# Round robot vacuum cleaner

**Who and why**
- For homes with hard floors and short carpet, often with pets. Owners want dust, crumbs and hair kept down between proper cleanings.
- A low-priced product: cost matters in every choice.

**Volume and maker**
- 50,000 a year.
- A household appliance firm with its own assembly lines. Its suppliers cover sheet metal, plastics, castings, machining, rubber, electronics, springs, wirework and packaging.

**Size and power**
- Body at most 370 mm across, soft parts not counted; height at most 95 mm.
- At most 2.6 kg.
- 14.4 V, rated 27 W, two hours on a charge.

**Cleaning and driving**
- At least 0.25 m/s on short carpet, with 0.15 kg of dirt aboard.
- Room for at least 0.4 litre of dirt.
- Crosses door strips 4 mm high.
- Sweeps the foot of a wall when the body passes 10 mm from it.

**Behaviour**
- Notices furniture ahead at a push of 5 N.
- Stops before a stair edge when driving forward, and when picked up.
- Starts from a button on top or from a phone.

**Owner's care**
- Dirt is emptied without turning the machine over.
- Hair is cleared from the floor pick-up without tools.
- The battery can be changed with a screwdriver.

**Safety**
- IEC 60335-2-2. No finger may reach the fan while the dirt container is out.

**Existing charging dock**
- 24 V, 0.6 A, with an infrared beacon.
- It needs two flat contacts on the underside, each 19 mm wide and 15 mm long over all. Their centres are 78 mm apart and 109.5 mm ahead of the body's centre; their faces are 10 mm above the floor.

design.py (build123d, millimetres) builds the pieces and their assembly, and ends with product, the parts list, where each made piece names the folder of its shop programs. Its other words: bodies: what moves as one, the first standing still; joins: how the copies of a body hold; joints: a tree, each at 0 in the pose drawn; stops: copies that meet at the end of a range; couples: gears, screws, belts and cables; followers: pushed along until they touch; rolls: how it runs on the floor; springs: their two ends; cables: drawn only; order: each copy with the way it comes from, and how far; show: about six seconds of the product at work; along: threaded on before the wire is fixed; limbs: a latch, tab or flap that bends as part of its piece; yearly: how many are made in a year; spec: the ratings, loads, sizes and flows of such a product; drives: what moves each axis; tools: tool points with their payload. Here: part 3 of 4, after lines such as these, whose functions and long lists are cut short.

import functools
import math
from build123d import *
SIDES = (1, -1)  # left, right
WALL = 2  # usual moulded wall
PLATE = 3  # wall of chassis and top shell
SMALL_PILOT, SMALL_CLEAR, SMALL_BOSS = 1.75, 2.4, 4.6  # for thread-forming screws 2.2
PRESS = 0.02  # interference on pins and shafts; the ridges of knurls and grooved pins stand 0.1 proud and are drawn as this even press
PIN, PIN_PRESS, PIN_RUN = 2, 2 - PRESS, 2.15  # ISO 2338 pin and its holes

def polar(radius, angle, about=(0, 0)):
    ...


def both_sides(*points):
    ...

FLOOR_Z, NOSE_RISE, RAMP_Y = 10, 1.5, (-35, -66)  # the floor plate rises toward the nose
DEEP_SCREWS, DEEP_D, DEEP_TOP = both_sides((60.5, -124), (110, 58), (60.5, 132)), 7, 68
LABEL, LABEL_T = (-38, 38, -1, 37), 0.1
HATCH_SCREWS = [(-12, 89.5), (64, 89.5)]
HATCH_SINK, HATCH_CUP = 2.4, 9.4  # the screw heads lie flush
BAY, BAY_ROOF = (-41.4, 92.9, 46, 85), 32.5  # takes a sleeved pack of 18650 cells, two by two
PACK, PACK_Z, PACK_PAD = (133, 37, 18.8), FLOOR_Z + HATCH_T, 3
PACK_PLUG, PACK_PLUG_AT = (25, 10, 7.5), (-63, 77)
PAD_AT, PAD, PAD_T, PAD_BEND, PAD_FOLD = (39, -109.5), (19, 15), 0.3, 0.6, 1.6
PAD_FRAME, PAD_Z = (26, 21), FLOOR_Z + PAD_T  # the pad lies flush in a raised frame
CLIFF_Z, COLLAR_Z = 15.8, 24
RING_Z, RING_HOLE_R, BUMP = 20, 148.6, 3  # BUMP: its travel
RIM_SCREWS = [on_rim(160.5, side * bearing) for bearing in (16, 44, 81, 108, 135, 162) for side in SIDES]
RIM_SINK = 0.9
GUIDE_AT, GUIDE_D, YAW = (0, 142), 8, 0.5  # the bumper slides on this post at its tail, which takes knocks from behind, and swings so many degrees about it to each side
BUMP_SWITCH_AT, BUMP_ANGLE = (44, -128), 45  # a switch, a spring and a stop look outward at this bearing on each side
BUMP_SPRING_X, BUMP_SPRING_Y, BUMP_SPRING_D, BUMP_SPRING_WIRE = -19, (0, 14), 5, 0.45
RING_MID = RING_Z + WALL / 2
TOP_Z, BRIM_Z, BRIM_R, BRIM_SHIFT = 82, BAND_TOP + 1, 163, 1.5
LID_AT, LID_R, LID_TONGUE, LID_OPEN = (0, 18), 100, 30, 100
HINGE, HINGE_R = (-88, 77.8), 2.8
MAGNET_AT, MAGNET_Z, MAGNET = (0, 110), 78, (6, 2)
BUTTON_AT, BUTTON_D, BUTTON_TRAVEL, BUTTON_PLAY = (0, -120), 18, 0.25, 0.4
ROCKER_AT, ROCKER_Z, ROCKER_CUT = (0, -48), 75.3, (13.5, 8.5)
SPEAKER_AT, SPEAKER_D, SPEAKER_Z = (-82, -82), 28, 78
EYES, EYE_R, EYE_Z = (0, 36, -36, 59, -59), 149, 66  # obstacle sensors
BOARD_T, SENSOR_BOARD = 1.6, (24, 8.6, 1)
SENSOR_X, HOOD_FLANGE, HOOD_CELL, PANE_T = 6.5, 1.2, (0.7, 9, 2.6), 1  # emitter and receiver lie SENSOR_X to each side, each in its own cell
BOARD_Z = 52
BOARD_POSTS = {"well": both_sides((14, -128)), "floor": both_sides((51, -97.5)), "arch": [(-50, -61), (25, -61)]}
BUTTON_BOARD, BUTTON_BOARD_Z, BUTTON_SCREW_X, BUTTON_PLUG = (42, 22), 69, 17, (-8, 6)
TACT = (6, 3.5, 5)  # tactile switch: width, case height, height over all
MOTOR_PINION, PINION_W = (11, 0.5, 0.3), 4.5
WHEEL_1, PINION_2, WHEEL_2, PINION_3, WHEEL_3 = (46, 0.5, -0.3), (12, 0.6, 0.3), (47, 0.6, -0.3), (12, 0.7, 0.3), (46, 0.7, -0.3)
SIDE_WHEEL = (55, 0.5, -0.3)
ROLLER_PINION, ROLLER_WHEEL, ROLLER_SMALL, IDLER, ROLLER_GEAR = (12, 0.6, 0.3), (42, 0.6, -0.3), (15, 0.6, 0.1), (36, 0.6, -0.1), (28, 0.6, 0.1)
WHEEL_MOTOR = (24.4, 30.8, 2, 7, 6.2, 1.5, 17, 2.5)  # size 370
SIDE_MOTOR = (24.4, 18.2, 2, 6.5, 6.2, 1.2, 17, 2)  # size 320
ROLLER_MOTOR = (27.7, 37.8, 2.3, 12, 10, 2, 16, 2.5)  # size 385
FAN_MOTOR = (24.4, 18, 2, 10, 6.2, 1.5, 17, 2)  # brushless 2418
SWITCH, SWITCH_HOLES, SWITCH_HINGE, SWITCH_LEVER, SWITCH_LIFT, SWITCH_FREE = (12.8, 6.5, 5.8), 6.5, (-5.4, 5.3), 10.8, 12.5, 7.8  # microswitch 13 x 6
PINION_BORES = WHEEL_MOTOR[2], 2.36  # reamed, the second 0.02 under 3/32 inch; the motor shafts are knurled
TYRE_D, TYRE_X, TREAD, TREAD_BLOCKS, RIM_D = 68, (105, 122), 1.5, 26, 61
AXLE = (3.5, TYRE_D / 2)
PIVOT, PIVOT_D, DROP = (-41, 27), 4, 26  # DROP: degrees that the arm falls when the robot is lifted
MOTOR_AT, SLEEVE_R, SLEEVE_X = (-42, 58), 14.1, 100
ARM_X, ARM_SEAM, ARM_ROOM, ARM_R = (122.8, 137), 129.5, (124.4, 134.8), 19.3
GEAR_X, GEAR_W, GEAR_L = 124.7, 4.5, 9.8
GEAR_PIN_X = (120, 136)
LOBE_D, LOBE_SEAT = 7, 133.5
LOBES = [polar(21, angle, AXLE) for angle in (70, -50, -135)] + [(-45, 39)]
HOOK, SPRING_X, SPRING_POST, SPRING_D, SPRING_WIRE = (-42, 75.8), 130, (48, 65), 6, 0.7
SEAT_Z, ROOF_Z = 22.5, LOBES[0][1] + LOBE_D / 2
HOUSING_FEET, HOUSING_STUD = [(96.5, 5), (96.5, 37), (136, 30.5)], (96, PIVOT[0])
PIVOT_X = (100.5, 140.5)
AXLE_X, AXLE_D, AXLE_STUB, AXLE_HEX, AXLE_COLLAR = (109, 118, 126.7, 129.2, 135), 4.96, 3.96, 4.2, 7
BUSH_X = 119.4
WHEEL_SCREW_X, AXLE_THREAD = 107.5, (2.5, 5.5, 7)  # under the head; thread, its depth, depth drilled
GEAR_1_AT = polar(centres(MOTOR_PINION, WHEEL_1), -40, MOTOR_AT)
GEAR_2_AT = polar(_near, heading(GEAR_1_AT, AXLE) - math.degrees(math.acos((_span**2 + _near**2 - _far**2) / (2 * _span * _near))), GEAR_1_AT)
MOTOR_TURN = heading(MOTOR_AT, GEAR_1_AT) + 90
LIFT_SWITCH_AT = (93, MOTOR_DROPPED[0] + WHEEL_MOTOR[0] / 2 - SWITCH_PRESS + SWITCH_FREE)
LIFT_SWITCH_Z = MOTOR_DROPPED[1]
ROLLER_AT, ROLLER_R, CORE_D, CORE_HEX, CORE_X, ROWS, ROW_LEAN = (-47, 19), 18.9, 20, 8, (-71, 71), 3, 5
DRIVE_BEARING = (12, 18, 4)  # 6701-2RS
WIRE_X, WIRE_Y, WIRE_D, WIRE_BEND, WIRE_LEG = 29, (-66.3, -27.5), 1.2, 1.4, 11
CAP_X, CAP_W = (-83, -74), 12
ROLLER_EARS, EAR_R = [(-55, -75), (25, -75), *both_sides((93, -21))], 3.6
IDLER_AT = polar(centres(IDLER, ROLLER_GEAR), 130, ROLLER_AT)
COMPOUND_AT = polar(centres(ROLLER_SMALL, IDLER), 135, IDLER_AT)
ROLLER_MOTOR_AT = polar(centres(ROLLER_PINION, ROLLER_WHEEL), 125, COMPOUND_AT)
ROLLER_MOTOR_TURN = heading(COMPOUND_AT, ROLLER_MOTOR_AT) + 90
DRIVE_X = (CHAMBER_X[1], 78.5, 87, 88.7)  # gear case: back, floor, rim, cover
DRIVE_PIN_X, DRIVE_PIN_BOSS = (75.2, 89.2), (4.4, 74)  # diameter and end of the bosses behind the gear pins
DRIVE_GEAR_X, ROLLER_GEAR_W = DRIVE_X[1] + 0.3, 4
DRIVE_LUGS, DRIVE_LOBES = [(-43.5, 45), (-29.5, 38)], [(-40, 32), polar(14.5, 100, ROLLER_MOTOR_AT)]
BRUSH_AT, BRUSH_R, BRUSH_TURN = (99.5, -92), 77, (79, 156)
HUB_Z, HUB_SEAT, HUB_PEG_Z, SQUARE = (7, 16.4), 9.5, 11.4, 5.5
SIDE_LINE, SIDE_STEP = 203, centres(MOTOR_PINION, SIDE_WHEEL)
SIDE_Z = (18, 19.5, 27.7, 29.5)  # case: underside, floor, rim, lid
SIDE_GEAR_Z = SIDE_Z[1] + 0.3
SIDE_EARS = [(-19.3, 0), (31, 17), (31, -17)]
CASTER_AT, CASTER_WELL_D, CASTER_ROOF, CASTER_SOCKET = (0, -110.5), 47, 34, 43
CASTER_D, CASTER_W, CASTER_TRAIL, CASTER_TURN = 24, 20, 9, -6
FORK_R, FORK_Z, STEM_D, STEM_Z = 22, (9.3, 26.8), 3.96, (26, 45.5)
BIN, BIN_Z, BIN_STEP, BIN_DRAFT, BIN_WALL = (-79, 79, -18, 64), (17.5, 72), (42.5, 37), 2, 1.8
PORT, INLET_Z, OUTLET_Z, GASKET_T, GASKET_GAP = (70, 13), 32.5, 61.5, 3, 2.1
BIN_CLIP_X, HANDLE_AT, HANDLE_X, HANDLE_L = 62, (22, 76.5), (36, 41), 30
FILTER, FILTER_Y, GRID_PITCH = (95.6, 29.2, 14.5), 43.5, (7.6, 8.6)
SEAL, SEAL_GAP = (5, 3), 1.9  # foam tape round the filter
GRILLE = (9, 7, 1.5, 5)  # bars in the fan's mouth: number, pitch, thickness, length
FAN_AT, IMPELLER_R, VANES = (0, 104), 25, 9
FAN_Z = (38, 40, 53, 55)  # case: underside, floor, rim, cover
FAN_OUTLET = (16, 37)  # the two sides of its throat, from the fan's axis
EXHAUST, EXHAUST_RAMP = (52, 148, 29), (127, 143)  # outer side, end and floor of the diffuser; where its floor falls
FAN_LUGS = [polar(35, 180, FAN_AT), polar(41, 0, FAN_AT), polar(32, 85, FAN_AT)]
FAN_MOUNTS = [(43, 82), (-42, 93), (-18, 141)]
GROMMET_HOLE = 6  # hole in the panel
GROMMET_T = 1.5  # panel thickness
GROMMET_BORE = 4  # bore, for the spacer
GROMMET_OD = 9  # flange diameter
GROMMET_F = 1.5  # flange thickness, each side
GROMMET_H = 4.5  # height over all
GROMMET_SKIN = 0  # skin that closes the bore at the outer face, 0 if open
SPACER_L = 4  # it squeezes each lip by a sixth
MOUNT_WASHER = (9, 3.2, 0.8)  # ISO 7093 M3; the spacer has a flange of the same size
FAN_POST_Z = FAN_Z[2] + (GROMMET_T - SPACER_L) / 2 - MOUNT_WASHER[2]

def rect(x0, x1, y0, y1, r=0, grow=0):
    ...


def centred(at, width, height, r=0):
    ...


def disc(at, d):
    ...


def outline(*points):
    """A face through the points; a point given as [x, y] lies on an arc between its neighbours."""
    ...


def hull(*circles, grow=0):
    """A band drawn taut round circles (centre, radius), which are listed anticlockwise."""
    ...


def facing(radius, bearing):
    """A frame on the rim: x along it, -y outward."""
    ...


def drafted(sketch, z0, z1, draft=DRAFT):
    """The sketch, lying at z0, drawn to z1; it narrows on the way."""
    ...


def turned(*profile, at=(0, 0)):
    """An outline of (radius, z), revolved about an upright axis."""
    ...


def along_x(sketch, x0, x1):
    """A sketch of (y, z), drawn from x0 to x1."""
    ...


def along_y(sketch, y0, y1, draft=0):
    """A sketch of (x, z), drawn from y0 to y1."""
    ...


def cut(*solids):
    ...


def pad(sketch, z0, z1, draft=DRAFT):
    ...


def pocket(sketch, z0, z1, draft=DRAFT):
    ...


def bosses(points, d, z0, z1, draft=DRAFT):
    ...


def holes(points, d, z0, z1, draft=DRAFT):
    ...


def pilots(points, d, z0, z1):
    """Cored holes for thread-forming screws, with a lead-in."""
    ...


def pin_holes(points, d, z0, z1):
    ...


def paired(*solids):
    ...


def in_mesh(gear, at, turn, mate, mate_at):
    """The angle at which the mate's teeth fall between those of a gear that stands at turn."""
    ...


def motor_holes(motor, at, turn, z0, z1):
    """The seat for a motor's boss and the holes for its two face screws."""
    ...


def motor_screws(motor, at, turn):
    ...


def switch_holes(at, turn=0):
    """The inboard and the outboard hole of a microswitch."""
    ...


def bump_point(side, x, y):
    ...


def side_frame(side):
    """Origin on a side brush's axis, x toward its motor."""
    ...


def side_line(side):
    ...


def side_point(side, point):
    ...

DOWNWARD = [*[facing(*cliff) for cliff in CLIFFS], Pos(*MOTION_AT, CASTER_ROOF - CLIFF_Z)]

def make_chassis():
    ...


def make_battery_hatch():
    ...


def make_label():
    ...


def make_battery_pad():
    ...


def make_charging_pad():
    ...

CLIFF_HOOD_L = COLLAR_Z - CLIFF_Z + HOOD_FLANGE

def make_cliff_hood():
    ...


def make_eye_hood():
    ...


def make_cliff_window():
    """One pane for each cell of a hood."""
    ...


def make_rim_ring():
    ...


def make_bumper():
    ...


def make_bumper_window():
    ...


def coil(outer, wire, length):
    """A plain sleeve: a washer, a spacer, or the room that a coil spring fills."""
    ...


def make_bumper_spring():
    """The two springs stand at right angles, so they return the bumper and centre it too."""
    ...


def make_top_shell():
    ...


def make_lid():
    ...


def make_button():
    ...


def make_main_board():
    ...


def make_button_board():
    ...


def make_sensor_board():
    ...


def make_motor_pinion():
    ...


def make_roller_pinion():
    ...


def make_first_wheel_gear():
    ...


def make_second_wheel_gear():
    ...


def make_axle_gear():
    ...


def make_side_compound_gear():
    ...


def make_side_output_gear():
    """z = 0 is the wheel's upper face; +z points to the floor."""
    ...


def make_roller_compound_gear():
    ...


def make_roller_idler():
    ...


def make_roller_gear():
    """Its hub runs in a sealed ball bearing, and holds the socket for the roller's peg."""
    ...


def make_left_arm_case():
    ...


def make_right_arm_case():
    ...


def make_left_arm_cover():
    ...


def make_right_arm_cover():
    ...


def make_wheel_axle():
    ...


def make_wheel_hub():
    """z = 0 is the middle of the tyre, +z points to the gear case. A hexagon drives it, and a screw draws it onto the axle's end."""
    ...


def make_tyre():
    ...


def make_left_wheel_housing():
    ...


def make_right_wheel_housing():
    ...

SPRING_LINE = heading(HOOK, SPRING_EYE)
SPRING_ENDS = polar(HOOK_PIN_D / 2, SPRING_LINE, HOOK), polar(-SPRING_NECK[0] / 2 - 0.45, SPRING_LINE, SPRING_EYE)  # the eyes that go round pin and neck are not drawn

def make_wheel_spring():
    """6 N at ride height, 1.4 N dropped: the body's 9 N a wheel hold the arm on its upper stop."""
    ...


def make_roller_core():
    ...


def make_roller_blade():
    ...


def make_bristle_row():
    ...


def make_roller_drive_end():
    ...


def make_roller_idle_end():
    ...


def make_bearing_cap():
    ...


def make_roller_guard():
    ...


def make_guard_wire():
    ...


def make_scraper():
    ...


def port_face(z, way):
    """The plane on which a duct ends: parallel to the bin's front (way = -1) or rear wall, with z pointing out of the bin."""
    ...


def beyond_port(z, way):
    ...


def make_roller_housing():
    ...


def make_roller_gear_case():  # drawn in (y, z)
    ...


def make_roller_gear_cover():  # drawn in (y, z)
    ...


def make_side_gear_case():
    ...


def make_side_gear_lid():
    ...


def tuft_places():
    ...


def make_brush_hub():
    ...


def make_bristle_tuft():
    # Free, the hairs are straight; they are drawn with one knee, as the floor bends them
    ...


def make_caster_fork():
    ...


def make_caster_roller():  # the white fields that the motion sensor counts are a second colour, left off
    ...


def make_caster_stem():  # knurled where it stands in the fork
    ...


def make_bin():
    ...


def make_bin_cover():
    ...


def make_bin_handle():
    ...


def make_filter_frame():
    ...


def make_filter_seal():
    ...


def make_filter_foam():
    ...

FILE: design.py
def make_pleated_filter():
    width, height, depth, pleats = FILTER[0] - 3.18, FILTER[1] - 3.18, FILTER[2] - 4.6, 24
    folds = [((width - 2) * (k / (2 * pleats) - 0.5), 0.2 + (depth - 1.6) * (k % 2)) for k in range(2 * pleats + 1)]
    with BuildPart() as pack:
        pad(centred((0, 0), width, height, 0.6), 0, depth, 0)
        pocket(centred((0, 0), width - 2.4, height - 2.4), 0, depth, 0)
        add(along_y(outline(*folds, *[(x, z + 1.2) for x, z in folds[::-1]]), 1 - height / 2, height / 2 - 1))
    return pack.part


def make_bin_gasket():
    with BuildPart() as gasket:
        pad(centred((0, 0), PORT[0] + 6.4, PORT[1] + 6.4, 3), 0, GASKET_T, 0)
        pocket(centred((0, 0), *PORT, 1), 0, GASKET_T, 0)
    return gasket.part


FLAP, FLAP_T = (PORT[0] + 5, PORT[1] + 8), 0.05  # some 60 Pa blow it open


def make_inlet_flap():
    with BuildPart() as flap:
        pad(centred((0, 2), *FLAP, 2), 0, FLAP_T, 0)
    return flap.part


# ======== fan

def scroll(grow=0, past=0):
    """A volute that widens anticlockwise from its tongue, and flares from its throat to the exhaust."""
    x, y = FAN_AT
    tongue, outer, wide, end = FAN_OUTLET[0] - grow, FAN_OUTLET[1] + grow, EXHAUST[0] + grow, EXHAUST[1]
    at = lambda angle: polar(outer - (360 - angle) / 30, angle, FAN_AT)
    start = (x + tongue, y + math.sqrt((outer - 10) ** 2 - tongue**2))
    return outline(start, list(at(120)), at(180), list(at(270)), at(360), (x + outer, y + 12 - grow / 3), (x + wide, end - 5 - grow / 3), (x + wide, end + past), (x + tongue, end + past))


def scroll_body(grow, past=0):
    """The floor falls toward the exhaust, where the air slows to a third."""
    (y0, y1), high, low, rim = EXHAUST_RAMP, FAN_Z[1] - grow, EXHAUST[2] - grow, FAN_Z[2]
    with BuildPart() as body:
        pad(scroll(grow, past), rim, low)
        cut(along_x(outline((50, high), (y0 - grow / 3, high), (y1 - grow / 3, low), (y1 - grow / 3, 0), (50, 0)), -70, 70))
        pocket(rect(-70, FAN_OUTLET[0] - grow, 50, 170), high, 0, 0)
    return body.part


def scroll_room():
    return scroll_body(0, 8)


def make_fan_case():
    under, floor, rim, _ = FAN_Z
    with BuildPart() as case:
        add(scroll_body(WALL))
        bosses(FAN_LUGS, SMALL_BOSS + 0.8, rim, rim - 8)
        cut(scroll_room())
        motor_holes(FAN_MOTOR, FAN_AT, 0, under, floor)
        pilots(FAN_LUGS, SMALL_PILOT, rim, rim - 6.5)
    return case.part


def duct_outline(grow=0, front=BIN[3] + 3):
    half = PORT[0] / 2 - 1
    return hull(((-half, front), 1), ((half, front), 1), ((half, BIN[3] + 7), 1.01), (FAN_AT, 15.5), ((-half, BIN[3] + 7), 1.01), grow=grow)


def make_fan_cover():
    rim, top = FAN_Z[2:]
    with BuildPart() as cover:
        pad(scroll(WALL), rim, top, 0)
        pad(duct_outline(WALL + 1.4), rim, top + 1.2, 0)
        pocket(duct_outline(WALL + 0.2), top + 1.2, top, 0)  # the duct is welded into this step
        bosses(FAN_LUGS, SMALL_BOSS + 0.8, rim, top, 0)
        pocket(rect(-50, 50, BIN[3] - 2, BIN[3] + 6), top + 1.2, top, 0)
        add([drafted(hull((mount, 6.8), (FAN_AT, 9)), rim, top, 0) for mount in FAN_MOUNTS])
        cut(beyond_port(OUTLET_Z, 1))
        holes([FAN_AT], 29, top, rim, 25)
        holes(FAN_LUGS, SMALL_CLEAR, rim, top, 0)
        holes(FAN_MOUNTS, GROMMET_HOLE, rim, top, 0)
        holes(FAN_MOUNTS, GROMMET_OD + 2, top, rim + GROMMET_T, 0)
    return cover.part


def duct_room():
    return drafted(duct_outline(0.1, BIN[3] - 5), FAN_Z[3], FAN_Z[3] + PORT[1])


def grille_bars():
    count, pitch, thick, length = GRILLE
    return [drafted(rect(-thick / 2, thick / 2, BIN[3], BIN[3] + GASKET_GAP + length).moved(Pos(pitch * (k - count // 2), 0)), FAN_Z[3] + PORT[1] + 0.1, FAN_Z[3] + 0.2) for k in range(count)]


def make_fan_duct():
    with BuildPart() as duct:
        pad(duct_outline(WALL + 0.1), FAN_Z[3], FAN_Z[3] + PORT[1] + WALL)
        cut(duct_room())
        add(grille_bars())  # they keep fingers from the impeller when the bin is out
        cut(beyond_port(OUTLET_Z, 1))
    return duct.part


IMPELLER_Z = FAN_Z[1] + 2


def make_impeller():
    height, thick, seat = FAN_Z[2] - IMPELLER_Z - 0.5, 1.3, FAN_Z[0] + FAN_MOTOR[3] - IMPELLER_Z
    spine = [(11, 0), (18, -22), (IMPELLER_R - 0.3, -36)]  # swept back
    lead = [polar(r, angle) for r, angle in spine]
    trail = [polar(r, angle - math.degrees(1.35 * thick / r)) for r, angle in spine]
    with BuildPart() as impeller:
        bosses([(0, 0)], 2 * IMPELLER_R, 0, 1.4, 0)
        bosses([(0, 0)], 6, 1.4, seat + 1.4, 5)
        vane = drafted(outline(lead[0], list(lead[1]), lead[2], trail[2], list(trail[1]), trail[0]), 1.3, height)
        add([Rot(0, 0, 360 * k / VANES) * vane for k in range(VANES)])
        pin_holes([(0, 0)], FAN_MOTOR[2], 0, seat)  # for the knurled shaft, whose tip sets its height
    return impeller.part


def make_exhaust_foam():
    with BuildPart() as foam:
        pad(centred((0, 0), EXHAUST[0] - FAN_OUTLET[0] + 0.6, FAN_Z[2] - EXHAUST[2] + 0.6, 0.8), 0, 3, 0)
    return foam.part


# ======== bought parts

def screw(d, length, head_d, head_h, point):
    """Pan head with a cross recess; the origin is under the head."""
    with BuildPart() as part:
        add(turned((0, -length), (point[0] / 2, -length), (d / 2, point[1] - length), (d / 2, 0), (head_d / 2, 0), (head_d / 2, 0.55 * head_h), (0.33 * head_d, head_h), (0, head_h)))
        cut(*[drafted(centred((0, 0), *size), head_h, 0.4 * head_h, 10) for size in ((0.55 * head_d, 0.16 * head_d), (0.16 * head_d, 0.55 * head_d))])
    return part.part


@functools.cache
def tapping_screw(d, length):
    return screw(d, length, round(1.9 * d, 1), 0.83 * d, (0.2 * d, 0.8 * d))


@functools.cache
def machine_screw(d, length):
    return screw(d, length, 2 * d, {2: 1.6, 2.5: 2.1}[d], (0.76 * d, 0.12 * d))


@functools.cache
def dowel(d, length):
    with BuildPart() as pin:
        bosses([(0, 0)], d, 0, length, 0)
        chamfer(pin.edges().filter_by(GeomType.CIRCLE), d / 10)
    return pin.part

def bush(bore, outside, length):
    with BuildPart() as part:
        add(coil(outside, (outside - bore) / 2, length))
        chamfer(part.edges().filter_by(GeomType.CIRCLE), 0.2)
    return part.part


def make_fan_spacer():
    with BuildPart() as spacer:
        add(coil(GROMMET_BORE, 0.45, MOUNT_WASHER[2] + SPACER_L))
        add(coil(MOUNT_WASHER[0], (MOUNT_WASHER[0] - GROMMET_BORE) / 2 + 0.45, MOUNT_WASHER[2]))
    return spacer.part


def bearing_ring(outer):
    """The seals are drawn with the outer ring."""
    bore, outside, width = DRIVE_BEARING
    return bush(bore + 2.3, outside, width) if outer else bush(bore, bore + 2.2, width)


def make_e_clip():  # DIN 6799 3.2
    with BuildPart() as clip:
        add(coil(7, 1.9, 0.6))
        pocket(outline((0, -1.35), (1, -1.35), (4, -2.2), (4, 2.2), (1, 1.35), (0, 1.35)), 0, 0.6, 0)
    return clip.part


def motor_can(motor, tabs=True):
    """The front face lies on z = 0, the shaft points to +z, the screws lie along x."""
    d, length, shaft, _, boss, boss_h, _, thread = motor
    with BuildPart() as can:
        bosses([(0, 0)], d, 0, 3 - length, 0)
        fillet(can.edges().group_by(Axis.Z)[-1], 0.9)
        bosses([(0, 0)], d - 1, 3 - length, -length, 0)
        bosses([(0, 0)], boss, 0, boss_h, 0)
        add([drafted(centred((way * 0.33 * d, 0), 0.4, 2.4), -length, -length - (3 if tabs else 1.5), 0) for way in SIDES])
        holes([(0, 0)], shaft + 0.04, boss_h, -length, 0)
        holes(motor_screws(motor, (0, 0), 0), thread, 0, -3, 0)
    return can.part


def motor_shaft(motor, tail=-1, bore=PINION_BORES[0]):
    with BuildPart() as shaft:
        bosses([(0, 0)], motor[2], -motor[1] - tail, motor[3], 0)
        bosses([(0, 0)], bore + PRESS, motor[5] + 0.3, motor[3], 0)  # straight knurl
        chamfer(shaft.edges().group_by(Axis.Z)[-1], 0.2)
    return shaft.part


ENCODER_X = ARM_X[0] - WHEEL_MOTOR[1] - 1.5


def make_encoder_board():
    with BuildPart() as board:
        bosses([(0, 0)], 22, 0, -1.2, 0)
        holes([(0, 0)], 4, 0, -1.2, 0)
        add([drafted(centred(polar(8, angle), 2.4, 2.4), -1.2, -3.6, 0) for angle in (45, 135)])  # Hall sensors
        pad(centred((0, -8.2), 11, 3), -1.2, -4.2, 0)  # socket
    return board.part


def make_encoder_magnet():
    return coil(11, 4.5, 2)


def make_battery_pack():
    length, width, height = PACK
    with BuildPart() as pack:
        cells = hull(((height / 2 - width / 2, height / 2), height / 2), ((width / 2 - height / 2, height / 2), height / 2))
        add(along_x(cells, -length / 2, length / 2))
        chamfer(pack.faces().filter_by(Axis.X).edges(), 0.6)
    return pack.part


def make_battery_plug():
    # Plug and socket are drawn mated, as one piece
    length, width, height = PACK_PLUG
    with BuildPart() as plug:
        pad(centred((0, 0), length, width, 0.6), 0, height, 0)
        pad(centred((0, 0), 12, 3), height, height + 1.6, 0)  # latch
    return plug.part


def make_switch_case():
    """Subminiature microswitch: it lies on z = 0, the lever at +y, the terminals at -y."""
    length, height, thick = SWITCH
    with BuildPart() as case:
        pad(rect(-length / 2, length / 2, -1.5, height - 1.5, 0.4), 0, thick, 0)
        holes(both_sides((SWITCH_HOLES / 2, 0)), 2.1, 0, thick, 0)
        holes([SWITCH_HINGE], 1.3, thick / 2 - 1.7, thick / 2 + 1.7, 0)
        add([drafted(centred((x, -3.25), 0.5, 3.5), thick / 2 - 0.6, thick / 2 + 0.6, 0) for x in (-5.08, 0, 5.08)])
    return case.part


def make_switch_lever():
    z0, z1 = SWITCH[2] / 2 - 1.6, SWITCH[2] / 2 + 1.6
    with BuildPart() as lever:
        bosses([SWITCH_HINGE], 1.2, z0, z1, 0)
        add(Location((*SWITCH_HINGE, 0), (0, 0, SWITCH_LIFT)) * drafted(rect(0, SWITCH_LEVER, -0.15, 0.15), z0, z1, 0))
    return lever.part


def make_rocker_housing():
    length, width = ROCKER_CUT
    with BuildPart() as housing:
        pad(centred((0, 0), 15, 10.5, 1), 0, 1.5, 0)
        pad(centred((0, 0), length - 0.3, width - 0.3), 0, -10.5, 0)
        add(paired(along_y(outline((length / 2 - 0.2, -1.6), (length / 2 + 0.55, -2.4), (length / 2 - 0.2, -6.8)), -1.9, 1.9)))  # snap wedges
        pocket(centred((0, 0), length - 2.3, width - 1.7), 1.5, -4, 0)
        cut(along_y(disc((0, 0.75), 1.3), 0.4 - width / 2, width / 2 - 0.4))
        add([drafted(centred((x, 0), 0.8, 2.8), -10.5, -16.5, 0) for x in (0, 5)])
    return housing.part


def make_rocker():
    half = ROCKER_CUT[1] / 2
    with BuildPart() as rocker:
        add(along_y(outline((0, 1.8), (-4.8, 3.6), [-5.4, 0], (-4.6, -1.8), (4.6, -1.8), [5.4, 0.3], (5.3, 1.8)), 1 - half, half - 1))
        add(along_y(disc((0, 0.75), 1.2), 0.45 - half, half - 0.45))
    return rocker.part


def make_tact_case():
    with BuildPart() as case:
        pad(centred((0, 0), TACT[0], TACT[0]), 0, TACT[1], 0)
        holes([(0, 0)], 3.6, TACT[1], TACT[1] - 1 - BUTTON_TRAVEL, 0)
    return case.part


def make_tact_plunger():
    with BuildPart() as plunger:
        bosses([(0, 0)], 3.5, TACT[1] - 1, TACT[2], 0)
    return plunger.part


def make_speaker():
    r = SPEAKER_D / 2
    with BuildPart() as speaker:
        add(turned((0, -1.3), [2.5, -1.5], (5, -2), (r - 2, -0.6), (r - 2, 0), (r, 0), (r, -1.1), (r - 2.6, -3.1), (6.75, -3.1), (6.75, -5), (0, -5)))
    return speaker.part


def make_magnet():
    with BuildPart() as magnet:
        bosses([(0, 0)], MAGNET[0], 0, MAGNET[1], 0)
        chamfer(magnet.edges().filter_by(GeomType.CIRCLE), 0.15)
    return magnet.part


def make_grommet_grommet():
    with BuildPart() as grommet:
        with Locations((0, 0, GROMMET_F / 2), (0, 0, -GROMMET_T - GROMMET_F / 2)):
            Cylinder(GROMMET_OD / 2, GROMMET_F)
        fillet(grommet.edges(), 0.4 * GROMMET_F)
        with Locations((0, 0, -GROMMET_T / 2)):
            Cylinder(GROMMET_HOLE / 2, GROMMET_T)  # the groove that the panel sits in
        with Locations((0, 0, GROMMET_F - GROMMET_SKIN)):
            Cylinder(GROMMET_BORE / 2, GROMMET_H - GROMMET_SKIN, align=(Align.CENTER, Align.CENTER, Align.MAX), mode=Mode.SUBTRACT)
        rims = grommet.edges().filter_by(GeomType.CIRCLE).filter_by(lambda e: abs(e.radius - GROMMET_BORE / 2) < 0.01).sort_by(Axis.Z)
        fillet(rims[:1] if GROMMET_SKIN else rims, 0.2 * GROMMET_F)
    return grommet.part


# ======== where the pieces stand

def across(side, x, at, turn=0, way=1):
    """On an axis along x through at = (y, z); the piece's z points outboard (way = 1) or inboard."""
    return Location(Plane((side * x, *at), x_dir=(0, *polar(1, turn)), z_dir=(side * way, 0, 0)))


def upright(at, z, turn=0, way=1):
    return Location(Plane((*at, z), x_dir=(*polar(1, turn), 0), z_dir=(0, 0, way)))


def rearward(x, y, z):
    return Location(Plane((x, y, z), x_dir=(1, 0, 0), z_dir=(0, 1, 0)))


def switch_place(side, at, z, turn, hand):
    """A microswitch lying flat about height z, its lever toward the nose or turned outward; the lever's tip lies outboard (hand = 1) or inboard."""
    way = side * hand
    return Location(Plane((side * at[0], at[1], z + way * SWITCH[2] / 2), x_dir=(*polar(way, side * turn), 0), z_dir=(0, 0, -way)))


SWITCHES = [(side, *switch) for switch in ((LIFT_SWITCH_AT, LIFT_SWITCH_Z, 0, 1), (BUMP_SWITCH_AT, RING_MID, BUMP_ANGLE, -1)) for side in SIDES]
BUMP_SPRINGS = [[bump_point(side, BUMP_SPRING_X, y) for y in BUMP_SPRING_Y] for side in SIDES]
CLIFF_FACES = [place * upright((0, 0), COLLAR_Z + HOOD_FLANGE, 0, -1) for place in DOWNWARD]  # the faces of the sensor boards
EYE_FACES = [facing(EYE_R + SENSOR_BOARD[2], bearing) * Location((0, 0, EYE_Z), (90, 0, 0)) for bearing in EYES]
GEAR_2_TURN = in_mesh(WHEEL_3, AXLE, 0, PINION_3, GEAR_2_AT)
GEAR_1_TURN = in_mesh(WHEEL_2, GEAR_2_AT, GEAR_2_TURN, PINION_2, GEAR_1_AT)
PINION_TURN = in_mesh(WHEEL_1, GEAR_1_AT, GEAR_1_TURN, MOTOR_PINION, MOTOR_AT)
ROLLER_TURN = -90
IDLER_TURN = in_mesh(ROLLER_GEAR, ROLLER_AT, ROLLER_TURN, IDLER, IDLER_AT)
COMPOUND_TURN = in_mesh(IDLER, IDLER_AT, IDLER_TURN, ROLLER_SMALL, COMPOUND_AT)
ROLLER_PINION_TURN = in_mesh(ROLLER_WHEEL, COMPOUND_AT, COMPOUND_TURN, ROLLER_PINION, ROLLER_MOTOR_AT)
BRUSHES, SIDE_GEARS, SIDE_MOTORS = ([side_point(side, (k * SIDE_STEP, 0)) for side in SIDES] for k in range(3))
SIDE_GEAR_TURN = [in_mesh(SIDE_WHEEL, a, turn, MOTOR_PINION, b) for a, b, turn in zip(BRUSHES, SIDE_GEARS, BRUSH_TURN)]
SIDE_PINION_TURN = [in_mesh(SIDE_WHEEL, a, turn, MOTOR_PINION, b) for a, b, turn in zip(SIDE_GEARS, SIDE_MOTORS, SIDE_GEAR_TURN)]
CASTER = upright(CASTER_AT, 0, CASTER_TURN)
CASTER_AXLE = CASTER * across(1, 0, (CASTER_TRAIL, CASTER_D / 2))
ROLLER = across(1, 0, ROLLER_AT, ROLLER_TURN)
FILTER_AT = rearward(0, FILTER_Y, (BIN_STEP[1] + BIN_WALL + BIN_Z[1]) / 2)
BAY_MIDDLE = (BAY[0] + BAY[1]) / 2, (BAY[2] + BAY[3]) / 2
FLAP_AT = port_face(INLET_Z, -1).location * Pos(0, 0, -BIN_WALL - FLAP_T)
TYRE_MIDDLE = sum(TYRE_X) / 2

if __name__ == "__main__":
    motor_pinion, sensor_board, bristle_tuft, gasket = make_motor_pinion(), make_sensor_board(), make_bristle_tuft(), make_bin_gasket()
    blade, bristle_row = make_roller_blade(), make_bristle_row()

    def copies_at(piece, places):
        return [place * piece for place in places]

    assembly = Compound(children=[
        Location() * make_chassis(),  # Chassis-1
        Location((0, 0, FLOOR_Z + LABEL_T)) * make_label(),  # Label-1
        Location() * make_battery_hatch(),  # Battery hatch-1
        *[upright(at, FLOOR_Z + HATCH_SINK, 20, -1) * tapping_screw(2.9, 9.5) for at in HATCH_SCREWS],  # Hatch screw
        upright(BAY_MIDDLE, PACK_Z) * make_battery_pack(),  # Battery pack-1
        upright(PACK_PLUG_AT, FLOOR_Z + PLATE) * make_battery_plug(),  # Battery plug-1
        upright(BAY_MIDDLE, BAY_ROOF - PACK_PAD) * make_battery_pad(),  # Battery pad-1
        *copies_at(make_charging_pad(), [upright(at, PAD_Z - PAD_T / 2) for at in both_sides(PAD_AT)]),  # Charging pad
        *copies_at(make_cliff_hood(), CLIFF_FACES),  # Cliff hood
        *copies_at(make_cliff_window(), [face * Pos(side * sum(HOOD_CELL[:2]) / 2, 0, CLIFF_HOOD_L - PANE_T) for face in CLIFF_FACES for side in SIDES]),  # Cliff window
        *copies_at(make_eye_hood(), EYE_FACES),  # Eye hood
        *[face * Pos(0, 0, -SENSOR_BOARD[2]) * sensor_board for face in CLIFF_FACES + EYE_FACES],  # Sensor board
        Location() * make_rim_ring(),  # Rim ring-1
        Location() * make_bumper(),  # Bumper-1
        Location() * make_bumper_window(),  # Bumper window-1
        *[upright(at, RING_Z + RIM_SINK, 0, -1) * tapping_screw(2.2, 6.5) for at in RIM_SCREWS],  # Rim screw
        *copies_at(make_bumper_spring(), [Location(Plane(seat, z_dir=back - seat)) for seat, back in BUMP_SPRINGS]),  # Bumper spring
        *copies_at(make_switch_case(), [switch_place(*switch) for switch in SWITCHES]),  # Microswitch
        *copies_at(make_switch_lever(), [switch_place(*switch) for switch in SWITCHES]),  # Switch lever
        *[upright(switch_holes((side * x, y), turn)[0], z + SWITCH[2] / 2) * tapping_screw(2, 10) for side, (x, y), z, turn, _ in SWITCHES],  # Switch screw
        Location() * make_top_shell(),  # Top shell-1
        *[upright(at, DEEP_TOP - WALL, 0, -1) * tapping_screw(2.9, 9.5) for at in DEEP_SCREWS],  # Shell screw
        Location() * make_lid(),  # Lid-1
        *[across(side, LID_TONGUE - 8, HINGE) * dowel(PIN, 16) for side in SIDES],  # Lid pin
        *copies_at(make_magnet(), [upright(MAGNET_AT, z) for z in (MAGNET_Z - MAGNET[1], MAGNET_Z)]),  # Magnet
        upright(BUTTON_AT, 0) * make_button(),  # Button-1
        upright(BUTTON_AT, BUTTON_BOARD_Z) * make_button_board(),  # Button board-1
        upright(BUTTON_AT, BUTTON_BOARD_Z + BOARD_T) * make_tact_case(),  # Start switch-1
        upright(BUTTON_AT, BUTTON_BOARD_Z + BOARD_T) * make_tact_plunger(),  # Start switch plunger-1
        *[upright(at, BUTTON_BOARD_Z, 0, -1) * tapping_screw(2.2, 6.5) for at in both_sides((BUTTON_SCREW_X, BUTTON_AT[1]))],  # Button board screw
        upright(ROCKER_AT, ROCKER_Z) * make_rocker_housing(),  # Power switch-1
        upright(ROCKER_AT, ROCKER_Z) * make_rocker(),  # Power rocker-1
        upright(SPEAKER_AT, SPEAKER_Z) * make_speaker(),  # Loudspeaker-1
        Location((0, 0, BOARD_Z)) * make_main_board(),  # Main board-1
        *[upright(at, BOARD_Z + BOARD_T) * tapping_screw(2.2, 6.5) for at in sum(BOARD_POSTS.values(), [])],  # Main board screw
        Location() * make_left_wheel_housing(),  # Left wheel housing-1
        Location() * make_right_wheel_housing(),  # Right wheel housing-1
        *[upright((side * x, y), SEAT_Z + WALL) * tapping_screw(2.9, 9.5) for side in SIDES for x, y in HOUSING_FEET],  # Wheel housing screw
        *[across(side, PIVOT_X[0], PIVOT) * dowel(PIVOT_D, 40) for side in SIDES],  # Pivot pin
        Location(Plane.YZ) * make_left_arm_case(),  # Left arm case-1
        Location(Plane.YZ) * make_right_arm_case(),  # Right arm case-1
        Location(Plane.YZ) * make_left_arm_cover(),  # Left arm cover-1
        Location(Plane.YZ) * make_right_arm_cover(),  # Right arm cover-1
        *[across(side, LOBE_SEAT, at) * tapping_screw(2.2, 9.5) for side in SIDES for at in LOBES],  # Arm screw
        *copies_at(motor_can(WHEEL_MOTOR, tabs=False), [across(side, ARM_X[0], MOTOR_AT, MOTOR_TURN) for side in SIDES]),  # Wheel motor
        *copies_at(motor_shaft(WHEEL_MOTOR, 5.3), [across(side, ARM_X[0], MOTOR_AT) for side in SIDES]),  # Wheel motor shaft
        *copies_at(make_encoder_board(), [across(side, ENCODER_X, MOTOR_AT, MOTOR_TURN + 90 - 90 * side) for side in SIDES]),  # Wheel encoder
        *copies_at(make_encoder_magnet(), [across(side, ENCODER_X - 1.6, MOTOR_AT, 0, -1) for side in SIDES]),  # Encoder magnet
        *[across(side, ARM_ROOM[0], at) * machine_screw(2.5, 4) for side in SIDES for at in motor_screws(WHEEL_MOTOR, MOTOR_AT, MOTOR_TURN)],  # Wheel motor screw
        *[across(side, GEAR_X, MOTOR_AT, PINION_TURN) * motor_pinion for side in SIDES],  # Motor pinion
        *copies_at(make_first_wheel_gear(), [across(side, GEAR_X, GEAR_1_AT, GEAR_1_TURN) for side in SIDES]),  # First wheel gear
        *copies_at(make_second_wheel_gear(), [across(side, GEAR_X + GEAR_L, GEAR_2_AT, GEAR_2_TURN, -1) for side in SIDES]),  # Second wheel gear
        *[across(side, GEAR_PIN_X[0], at) * dowel(PIN, 16) for side in SIDES for at in (GEAR_1_AT, GEAR_2_AT)],  # Wheel gear pin
        *copies_at(make_axle_gear(), [across(side, AXLE_X[3], AXLE, 0, -1) for side in SIDES]),  # Axle gear
        *copies_at(make_wheel_axle(), [across(side, AXLE_X[0], AXLE) for side in SIDES]),  # Wheel axle
        *copies_at(bush(5, 9, 5), [across(side, BUSH_X, AXLE) for side in SIDES]),  # Axle bush
        *copies_at(bush(4, 8, 4), [across(side, ARM_SEAM, AXLE) for side in SIDES]),  # Cover bush
        *copies_at(make_wheel_hub(), [across(side, TYRE_MIDDLE, AXLE) for side in SIDES]),  # Wheel hub
        *[across(side, WHEEL_SCREW_X, AXLE, 0, -1) * machine_screw(2.5, 6) for side in SIDES],  # Wheel screw
        *copies_at(make_tyre(), [across(side, TYRE_MIDDLE, AXLE, -90) for side in SIDES]),  # Tyre
        *copies_at(make_wheel_spring(), [Location(Plane((side * SPRING_X, *SPRING_ENDS[0]), z_dir=(0, *polar(1, SPRING_LINE)))) for side in SIDES]),  # Wheel spring
        *copies_at(coil(6, 1.65, 0.5), [upright((side * SPRING_X, SPRING_POST[0]), SPRING_POST[1]) for side in SIDES]),  # Spring washer
        *[upright((side * SPRING_X, SPRING_POST[0]), SPRING_POST[1] + 0.5) * tapping_screw(2.2, 6.5) for side in SIDES],  # Spring screw
        Location() * make_roller_housing(),  # Roller housing-1
        *[upright(at, ROLLER_AT[1] + PLATE) * tapping_screw(2.9, 9.5) for at in ROLLER_EARS],  # Roller housing screw
        Location(Plane.YZ) * make_roller_gear_case(),  # Roller gear case-1
        Location(Plane.YZ) * make_roller_gear_cover(),  # Roller gear cover-1
        *[across(1, x, at) * tapping_screw(2.2, 6.5) for x, points in ((DRIVE_X[1], DRIVE_LUGS), (DRIVE_X[3], DRIVE_LOBES)) for at in points],  # Roller drive screw
        across(1, DRIVE_X[0], ROLLER_MOTOR_AT, ROLLER_MOTOR_TURN) * motor_can(ROLLER_MOTOR),  # Roller motor-1
        across(1, DRIVE_X[0], ROLLER_MOTOR_AT) * motor_shaft(ROLLER_MOTOR, bore=PINION_BORES[1]),  # Roller motor shaft-1
        *[across(1, DRIVE_X[1] - 0.5, at) * machine_screw(2.5, 4) for at in motor_screws(ROLLER_MOTOR, ROLLER_MOTOR_AT, ROLLER_MOTOR_TURN)],  # Roller motor screw
        across(1, DRIVE_X[2] - 0.5 - PINION_W, ROLLER_MOTOR_AT, ROLLER_PINION_TURN) * make_roller_pinion(),  # Roller pinion-1
        across(1, DRIVE_X[2] - 0.3, COMPOUND_AT, COMPOUND_TURN, -1) * make_roller_compound_gear(),  # Roller compound gear-1
        across(1, DRIVE_GEAR_X, IDLER_AT, IDLER_TURN) * make_roller_idler(),  # Roller idler-1
        across(1, DRIVE_GEAR_X, ROLLER_AT, ROLLER_TURN) * make_roller_gear(),  # Roller gear-1
        across(1, DRIVE_X[1], ROLLER_AT, 0, -1) * bearing_ring(True),  # Roller bearing outer-1
        across(1, DRIVE_X[1], ROLLER_AT, 0, -1) * bearing_ring(False),  # Roller bearing inner-1
        *[across(1, DRIVE_PIN_X[0], at) * dowel(PIN, 14) for at in (IDLER_AT, COMPOUND_AT)],  # Roller gear pin
        ROLLER * make_roller_core(),  # Roller core-1
        *[ROLLER * Rot(0, 0, 360 * k / ROWS) * blade for k in range(ROWS)],  # Roller blade
        *[ROLLER * Rot(0, 0, 360 * (k + 0.5) / ROWS) * bristle_row for k in range(ROWS)],  # Bristle row
        across(1, CORE_X[1], ROLLER_AT, ROLLER_TURN) * make_roller_drive_end(),  # Roller drive end-1
        across(1, CORE_X[0], ROLLER_AT, ROLLER_TURN, -1) * make_roller_idle_end(),  # Roller idle end-1
        across(1, CORE_X[0] + 5, ROLLER_AT, 0, -1) * dowel(3, 14),  # Roller pin-1
        across(1, CAP_X[1], ROLLER_AT, 0, -1) * make_bearing_cap(),  # Bearing cap-1
        across(1, CAP_X[1], ROLLER_AT, 0, -1) * bush(3.03, 6, 4),  # Roller bush-1
        Location() * make_roller_guard(),  # Roller guard-1
        *copies_at(make_guard_wire(), [Location((side * WIRE_X, 0, 0)) for side in SIDES]),  # Guard wire
        Location() * make_scraper(),  # Scraper-1
        *copies_at(make_side_gear_case(), [side_frame(side) for side in SIDES]),  # Side gear case
        *copies_at(make_side_gear_lid(), [side_frame(side) for side in SIDES]),  # Side gear lid
        *[upright(side_point(side, ear), SIDE_Z[3]) * tapping_screw(2.2, 9.5) for side in SIDES for ear in SIDE_EARS],  # Side gear screw
        *copies_at(motor_can(SIDE_MOTOR), [upright(at, SIDE_Z[3], side_line(side) + 90, -1) for side, at in zip(SIDES, SIDE_MOTORS)]),  # Side motor
        *copies_at(motor_shaft(SIDE_MOTOR), [upright(at, SIDE_Z[3], 0, -1) for at in SIDE_MOTORS]),  # Side motor shaft
        *[upright(at, SIDE_Z[2], 0, -1) * machine_screw(2, 4) for side, motor in zip(SIDES, SIDE_MOTORS) for at in motor_screws(SIDE_MOTOR, motor, side_line(side) + 90)],  # Side motor screw
        *[upright(at, SIDE_Z[3] - SIDE_MOTOR[3], turn) * motor_pinion for at, turn in zip(SIDE_MOTORS, SIDE_PINION_TURN)],  # Motor pinion
        *copies_at(make_side_compound_gear(), [upright(at, SIDE_Z[2] - 0.3, turn, -1) for at, turn in zip(SIDE_GEARS, SIDE_GEAR_TURN)]),  # Side compound gear
        *[upright(at, SIDE_Z[0]) * dowel(PIN, 12) for at in SIDE_GEARS],  # Side gear pin
        *copies_at(make_side_output_gear(), [upright(at, SIDE_GEAR_Z + 4, turn, -1) for at, turn in zip(BRUSHES, BRUSH_TURN)]),  # Side output gear
        *copies_at(make_brush_hub(), [upright(at, 0, turn) for at, turn in zip(BRUSHES, BRUSH_TURN)]),  # Brush hub
        *[upright(at, 0, turn) * place * bristle_tuft for at, turn in zip(BRUSHES, BRUSH_TURN) for place in tuft_places()],  # Bristle tuft
        *[upright(at, HUB_SEAT, 0, -1) * tapping_screw(2.9, 9.5) for at in BRUSHES],  # Brush screw
        CASTER * make_caster_fork(),  # Caster fork-1
        CASTER_AXLE * make_caster_roller(),  # Caster roller-1
        CASTER_AXLE * Pos(0, 0, -14) * dowel(3, 28),  # Caster axle-1
        upright(CASTER_AT, STEM_Z[0]) * make_caster_stem(),  # Caster stem-1
        upright(CASTER_AT, CASTER_SOCKET + 0.22) * make_e_clip(),  # Caster clip-1
        Location() * make_bin(),  # Bin-1
        Location() * make_bin_cover(),  # Bin cover-1
        Location() * make_bin_handle(),  # Bin handle-1
        *[across(side, HANDLE_X[0] + 1, HANDLE_AT) * dowel(PIN, 8) for side in SIDES],  # Handle pin
        *[port_face(z, way).location * gasket for z, way in ((INLET_Z, -1), (OUTLET_Z, 1))],  # Bin gasket
        FLAP_AT * make_inlet_flap(),  # Inlet flap-1
        FILTER_AT * make_filter_frame(),  # Filter frame-1
        FILTER_AT * Pos(0, 0, FILTER[2] - SEAL[0] - 2) * make_filter_seal(),  # Filter seal-1
        FILTER_AT * Pos(0, 0, 1.4) * make_filter_foam(),  # Filter foam-1
        FILTER_AT * Pos(0, 0, 4.4) * make_pleated_filter(),  # Pleated filter-1
        Location() * make_fan_case(),  # Fan case-1
        Location() * make_fan_cover(),  # Fan cover-1
        Location() * make_fan_duct(),  # Fan duct-1
        upright(FAN_AT, IMPELLER_Z) * make_impeller(),  # Impeller-1
        upright(FAN_AT, FAN_Z[0]) * motor_can(FAN_MOTOR),  # Fan motor-1
        upright(FAN_AT, FAN_Z[0]) * motor_shaft(FAN_MOTOR),  # Fan motor shaft-1
        *[upright(at, FAN_Z[1]) * machine_screw(2, 4) for at in motor_screws(FAN_MOTOR, FAN_AT, 0)],  # Fan motor screw
        *[upright(at, FAN_Z[3]) * tapping_screw(2.2, 6.5) for at in FAN_LUGS],  # Fan cover screw
        *copies_at(make_grommet_grommet(), [upright(at, FAN_Z[2] + GROMMET_T) for at in FAN_MOUNTS]),  # Fan grommet
        *copies_at(make_fan_spacer(), [upright(at, FAN_POST_Z) for at in FAN_MOUNTS]),  # Fan spacer
        *copies_at(coil(MOUNT_WASHER[0], (MOUNT_WASHER[0] - MOUNT_WASHER[1]) / 2, MOUNT_WASHER[2]), [upright(at, FAN_POST_Z + MOUNT_WASHER[2] + SPACER_L) for at in FAN_MOUNTS]),  # Fan washer
        *[upright(at, FAN_POST_Z + 2 * MOUNT_WASHER[2] + SPACER_L) * tapping_screw(2.9, 13) for at in FAN_MOUNTS],  # Fan mount screw
        rearward((FAN_OUTLET[0] + EXHAUST[0]) / 2, EXHAUST[1] - 4, (EXHAUST[2] + FAN_Z[2]) / 2) * make_exhaust_foam(),  # Exhaust foam-1
    ])


# ======== the product

X, Y, Z = [1, 0, 0], [0, 1, 0], [0, 0, 1]
UP, DOWN, FRONT, REAR = Z, [0, 0, -1], [0, -1, 0], Y
BLACK, WHITE, GREY, IVORY = "#2c2c30 plastic", "white plastic", "grey plastic", "#e8e4d4 plastic"
HANDS = [("left", "Left", 1, 1), ("right", "Right", -1, 2)]  # body prefix, piece prefix, side, copy number

MADE = {
    "Chassis": ("ABS", BLACK), "Battery hatch": ("ABS", BLACK), "Label": ("PET", WHITE), "Battery pad": ("foam", "dark grey foam"),
    "Charging pad": ("brass C260", "nickel"), "Cliff hood": ("ABS", BLACK), "Cliff window": ("PC", "clear"), "Eye hood": ("ABS", BLACK),
    "Rim ring": ("ABS", WHITE), "Bumper": ("ABS", WHITE), "Bumper window": ("PC", "#15151c plastic"), "Bumper spring": ("stainless steel 304", "stainless steel"),
    "Top shell": ("ABS", WHITE), "Lid": ("ABS", "#1c1c20 plastic"), "Button": ("PC", "light grey plastic"),
    "Main board": ("FR4", "green"), "Button board": ("FR4", "green"), "Sensor board": ("FR4", "green"),
    "Left wheel housing": ("ABS", BLACK), "Right wheel housing": ("ABS", BLACK), "Left arm case": ("ABS", BLACK), "Right arm case": ("ABS", BLACK),
    "Left arm cover": ("ABS", BLACK), "Right arm cover": ("ABS", BLACK), "Motor pinion": ("brass C360", "brass"),
    "First wheel gear": ("acetal (POM)", WHITE), "Second wheel gear": ("PA6", IVORY), "Axle gear": ("acetal (POM)", WHITE),
    "Wheel axle": ("cold-heading steel C10C", "zinc steel"), "Wheel hub": ("ABS", BLACK), "Tyre": ("TPE", "#48484a rubber"), "Wheel spring": ("stainless steel 304", "stainless steel"),
    "Roller housing": ("ABS", BLACK), "Roller gear case": ("PA6", BLACK), "Roller gear cover": ("PA6", BLACK), "Roller pinion": ("brass C360", "brass"),
    "Roller compound gear": ("acetal (POM)", WHITE), "Roller idler": ("PA6", IVORY), "Roller gear": ("acetal (POM)", WHITE),
    "Roller core": ("ABS", BLACK), "Roller blade": ("TPE", "#38383c rubber"), "Roller drive end": ("ABS", BLACK), "Roller idle end": ("ABS", BLACK), "Bearing cap": ("acetal (POM)", BLACK),
    "Roller guard": ("ABS", BLACK), "Guard wire": ("stainless steel 304", "stainless steel"), "Scraper": ("TPE", "#38383c rubber"),
    "Side gear case": ("PA6", BLACK), "Side gear lid": ("PA6", BLACK), "Side compound gear": ("PA6", IVORY), "Side output gear": ("acetal (POM)", WHITE), "Brush hub": ("PP", BLACK),
    "Caster fork": ("acetal (POM)", BLACK), "Caster roller": ("PA6", "#3a3a3e plastic"), "Caster stem": ("cold-heading steel C10C", "zinc steel"),
    "Bin": ("PC", "clear"), "Bin cover": ("PC", "clear"), "Bin handle": ("ABS", GREY), "Bin gasket": ("foam", "dark grey foam"), "Inlet flap": ("PET", "clear"),
    "Filter frame": ("ABS", GREY), "Filter foam": ("foam", "dark grey foam"),
    "Fan case": ("ABS", BLACK), "Fan cover": ("ABS", BLACK), "Fan duct": ("ABS", BLACK), "Impeller": ("PA6-GF30", IVORY), "Exhaust foam": ("foam", "dark grey foam"),
}
STANDARD = {
    "TAPPING 2.9x9.5": ["Hatch screw", "Shell screw", "Roller housing screw", "Wheel housing screw", "Brush screw"], "TAPPING 2.9x13": ["Fan mount screw"],
    "TAPPING 2.2x6.5": ["Rim screw", "Button board screw", "Main board screw", "Roller drive screw", "Fan cover screw", "Spring screw"], "TAPPING 2.2x9.5": ["Arm screw", "Side gear screw"],
    "ISO7045 M2.5x4": ["Wheel motor screw", "Roller motor screw"], "ISO7045 M2.5x6": ["Wheel screw"], "ISO7045 M2x4": ["Side motor screw", "Fan motor screw"],  # with a locking patch
    "TAPPING 2x10": ["Switch screw"], "ISO7089 M2.5": ["Spring washer"],  # captive on its screw, as are the fan's washers
    "ISO2338 2x12": ["Side gear pin"], "ISO2338 2x14": ["Roller gear pin"], "ISO2338 2x16": ["Wheel gear pin"],
    "ISO2338 3x28": ["Caster axle"], "ISO2338 4x40": ["Pivot pin"], "DIN6799 3.2": ["Caster clip"], "MAGNET 6x2": ["Magnet"],
}


def unit(name, material, finish, grams, **more):
    return {"bought": name, "material": material, "finish": finish, "grams": grams, **more}


def motor_unit(piece, name, motor, grams):
    threads = [{"male": False, "d": motor[7], "pitch": {2: 0.4, 2.5: 0.45}[motor[7]], "from": [x, y, 0], "to": [x, y, -3]} for x, y in motor_screws(motor, (0, 0), 0)]
    return {piece: unit(name, "steel", "zinc steel", grams, threads=threads), piece + " shaft": unit(name, "steel", "steel", round(0.00785 * math.pi * motor[2] ** 2 / 4 * (motor[1] + motor[3]), 1))}


WHEEL_MOTOR_NAME = "brushed DC motor 370 with Hall encoder, 12 V, 5600 rpm, 3 W"
MICROSWITCH, POWER_SWITCH, START_SWITCH = "lever microswitch 12.8 x 6.5 x 5.8, 1 A", "rectangular rocker switch 15 x 10.5, cut-out 13.5 x 8.5, 1-pole, 6 A at 125 V", "tactile switch 6 x 6 x 5, SMD, 1.6 N"
pieces = {
    **{name: {"folder": name.lower().replace(" ", "_"), "material": material, "finish": finish} for name, (material, finish) in MADE.items()},
    **{name: {"bought": size} for size, names in STANDARD.items() for name in names},
    **motor_unit("Wheel motor", WHEEL_MOTOR_NAME, WHEEL_MOTOR, 51),
    "Wheel encoder": unit(WHEEL_MOTOR_NAME, "FR4", "green", 2), "Encoder magnet": unit(WHEEL_MOTOR_NAME, "ferrite", "dark grey", 1),
    **motor_unit("Roller motor", "brushed DC motor 385, 12 V, 9500 rpm, 10 W", ROLLER_MOTOR, 75),
    **motor_unit("Side motor", "brushed DC motor 320, 12 V, 4000 rpm, 1 W", SIDE_MOTOR, 29),
    **motor_unit("Fan motor", "brushless DC motor 2418 with built-in driver, 14.4 V, 15000 rpm, 11 W", FAN_MOTOR, 28),
    "Battery pack": unit("lithium-ion battery pack 4S1P 18650, 14.4 V 2600 mAh, with protection board and thermistor", "lithium cells in a PVC sleeve", "blue plastic", 195),
    "Axle bush": unit("sintered bronze bush 5 x 9 x 5", "sintered bronze", "bronze", 1.5), "Roller bush": unit("sintered bronze bush 3 x 6 x 4", "sintered bronze", "bronze", 0.6),
    **{name: unit(f"half-length grooved pin {size}, ISO 8745", "steel", "steel", grams) for name, size, grams in (("Handle pin", "2 x 8", 0.2), ("Lid pin", "2 x 16", 0.4), ("Roller pin", "3 x 14", 0.8))},
    "Battery plug": unit("in-line connector, 3-pole, 3 mm pitch, latching, 5 A", "pa66", "black plastic", 2),
    "Cover bush": unit("sintered bronze bush 4 x 8 x 4", "sintered bronze", "bronze", 1),
    "Microswitch": unit(MICROSWITCH, "pbt", "black plastic", 0.5), "Switch lever": unit(MICROSWITCH, "stainless steel 301", "stainless steel", 0.1),
    "Power switch": unit(POWER_SWITCH, "pa66", "black plastic", 1.4), "Power rocker": unit(POWER_SWITCH, "pa66", "red plastic", 0.5),
    "Start switch": unit(START_SWITCH, "pa66", "black plastic", 0.2), "Start switch plunger": unit(START_SWITCH, "pa66", "black plastic", 0.05),
    "Loudspeaker": unit("loudspeaker 28 mm, 32 ohm, 0.25 W", "zinc steel", "zinc steel", 5.5),
    "Fan grommet": unit("rubber grommet for a 6 mm hole, 6 x 4, 1.5 mm panel", "rubber", "black rubber", 0.23, flexible=True), "Fan spacer": unit("flanged brass spacer 4 x 3.1 x 4, flange 9 x 0.8", "brass", "brass", 0.55),
    "Fan washer": unit("large washer ISO 7093 M3, 3.2 x 9 x 0.8", "steel", "zinc steel", 0.35),
    **{f"Roller bearing {ring}": unit("sealed ball bearing 6701-2RS, 12 x 18 x 4", "steel", "steel", grams) for ring, grams in (("outer", 2), ("inner", 1.1))},
    "Bristle tuft": unit("nylon bristle bundle 57 long, fused at its root", "PA6", "#55555c plastic", 0.4, flexible=True),
    "Bristle row": unit("nylon strip brush 142 long, T back", "PA6", "#26262a plastic", 2.5, flexible=True),
    "Pleated filter": unit("pleated electret filter E11, 92 x 26 x 10", "paper", "white", 4), "Filter seal": unit("self-adhesive soft polyurethane foam tape 5 x 3, 4 kPa at 40 % squeeze", "foam", "dark grey foam", 0.2),
}
for thin in ("Inlet flap", "Label", "Roller blade"):
    pieces[thin]["flexible"] = True
pieces["Charging pad"]["set"] = True


def named(piece, count, first=1):
    return [f"{piece}-{k}" for k in range(first, first + count)]


def share(piece, count, n):
    """The copies on side n of a piece that has count on each side."""
    return named(piece, count, (n - 1) * count + 1)


def put(what, way=None, travel=30, **more):
    return {"put": [what] if isinstance(what, str) else what, **({"from": way, "travel": travel} if way else {}), **more}


def hinge(name, on, at, axis, **more):
    return {"name": name, "type": "hinge", "on": on, "moves": name, "at": list(at), "axis": axis, **more}


def mesh(follows, drive, gear, driver, between):
    return {"follows": follows, "drive": drive, "ratio": -driver[0] / gear[0], "between": between}


def lever_hinge(name, switch):
    place = switch_place(*switch)
    return hinge(name, "frame", (place * Pos(*SWITCH_HINGE, SWITCH[2] / 2)).position, [0, 0, switch[0] * switch[-1]], range=[0, 10.5])


CLIFF_HOODS, EYE_HOODS, SENSOR_BOARDS = named("Cliff hood", len(DOWNWARD)), named("Eye hood", len(EYES)), named("Sensor board", len(DOWNWARD) + len(EYES))
bodies = {
    "frame": ["Chassis-1"],
    "bumper": ["Rim ring-1", "Bumper-1", "Bumper window-1", *named("Rim screw", 12)],
    "lid": ["Lid-1", *named("Lid pin", 2), "Magnet-2"],
    "button": ["Button-1", "Start switch plunger-1"],
    "power rocker": ["Power rocker-1"],
    "bin": ["Bin-1", "Bin cover-1", *named("Bin gasket", 2), "Inlet flap-1", "Filter frame-1", "Filter seal-1", "Filter foam-1", "Pleated filter-1"],
    "handle": ["Bin handle-1", *named("Handle pin", 2)],
    "roller": ["Roller core-1", *named("Roller blade", ROWS), *named("Bristle row", ROWS), "Roller drive end-1", "Roller idle end-1", "Roller pin-1", "Roller gear-1", "Roller bearing inner-1"],  # the square peg slides out of the gear when the roller is changed
    "roller idler": ["Roller idler-1"], "roller compound": ["Roller compound gear-1"], "roller rotor": ["Roller motor shaft-1", "Roller pinion-1"],
    "fan": ["Impeller-1", "Fan motor shaft-1"],
    "caster": ["Caster fork-1", "Caster axle-1", "Caster stem-1", "Caster clip-1"], "caster roller": ["Caster roller-1"],
}
joints = [
    # A hit from ahead slides it back and trips both switches; one from the side swings it and trips the switch on that side.
    {"name": "bumper", "type": "turn-slide", "on": "frame", "moves": "bumper", "at": [*GUIDE_AT, RING_MID], "axis": Y, "about": Z, "range": {"slide": [0, BUMP], "turn": [-YAW, YAW]}},
    hinge("lid", "frame", (0, *HINGE), X, range=[0, LID_OPEN], holds_by="hand"),  # the magnets hold it shut, its weight holds it open past centre
    {"name": "button", "type": "slide", "on": "frame", "moves": "button", "at": [*BUTTON_AT, TOP_Z], "axis": DOWN, "range": [-BUTTON_PLAY, BUTTON_TRAVEL],
     "holds_by": ["Start switch-1", "Start switch plunger-1"]},  # upward only the cap has this play, which takes up the tolerances; the plunger stays
    hinge("power rocker", "frame", (*ROCKER_AT, ROCKER_Z + 0.75), [0, -1, 0], range=[0, 22], holds_by=["Power switch-1", "Power rocker-1"]),
    {"name": "bin", "type": "slide", "on": "frame", "moves": "bin", "at": [0, HANDLE_AT[0], BIN_Z[0]], "axis": Z, "range": [0, 70], "comes_out": True, "after": {"lid": LID_OPEN}, "holds_by": "hand"},  # seated, its two gaskets grip it
    hinge("handle", "bin", (0, *HANDLE_AT), [-1, 0, 0], range=[0, 180], after={"lid": LID_OPEN}, holds_by="hand"),
    hinge("roller", "frame", (0, *ROLLER_AT), X), hinge("roller idler", "frame", (DRIVE_GEAR_X, *IDLER_AT), X),
    hinge("roller compound", "frame", (DRIVE_GEAR_X, *COMPOUND_AT), X), hinge("roller rotor", "frame", (DRIVE_X[0], *ROLLER_MOTOR_AT), X),
    hinge("fan", "frame", (*FAN_AT, IMPELLER_Z), Z),
    hinge("caster", "frame", (*CASTER_AT, CASTER_ROOF), Z), hinge("caster roller", "caster", CASTER_AXLE.position, [*polar(1, CASTER_TURN), 0]),
]
couples = [
    mesh("roller idler", "roller", IDLER, ROLLER_GEAR, ["Roller idler-1", "Roller gear-1"]),
    mesh("roller compound", "roller idler", ROLLER_SMALL, IDLER, ["Roller compound gear-1", "Roller idler-1"]),
    mesh("roller rotor", "roller compound", ROLLER_PINION, ROLLER_WHEEL, ["Roller pinion-1", "Roller compound gear-1"]),
]
# Roller: 0.008 N m x 6.5 x 0.85 at 8300 rpm. Wheels: 0.0025 N m x 62.8 x 0.75 at 4900 rpm. Side brushes: 0.0011 N m x 25 x 0.8 at 3500 rpm.
drives = [{"joint": "roller", "by": ["Roller motor-1", "Roller motor shaft-1"], "rated": 0.044, "peak": 0.27, "speed": 7600},
          {"joint": "fan", "by": ["Fan motor-1", "Fan motor shaft-1"], "rated": 0.005, "peak": 0.015, "speed": 90000}]
stops = [{"joint": "bumper.slide", "at": at, "between": ["Rim ring-1", "Chassis-1"]} for at in (0, BUMP)] + [
    {"joint": "lid", "at": 0, "between": ["Magnet-2", "Magnet-1"]}, {"joint": "lid", "at": LID_OPEN, "between": ["Lid-1", "Top shell-1"]},
    {"joint": "button", "at": -BUTTON_PLAY, "between": ["Button-1", "Top shell-1"]}, {"joint": "button", "at": BUTTON_TRAVEL, "between": ["Start switch plunger-1", "Start switch-1"]},
    {"joint": "bin", "at": 0, "between": ["Bin-1", "Chassis-1"]}, *[{"joint": "handle", "at": at, "between": ["Bin handle-1", "Bin cover-1"]} for at in (0, 180)]]
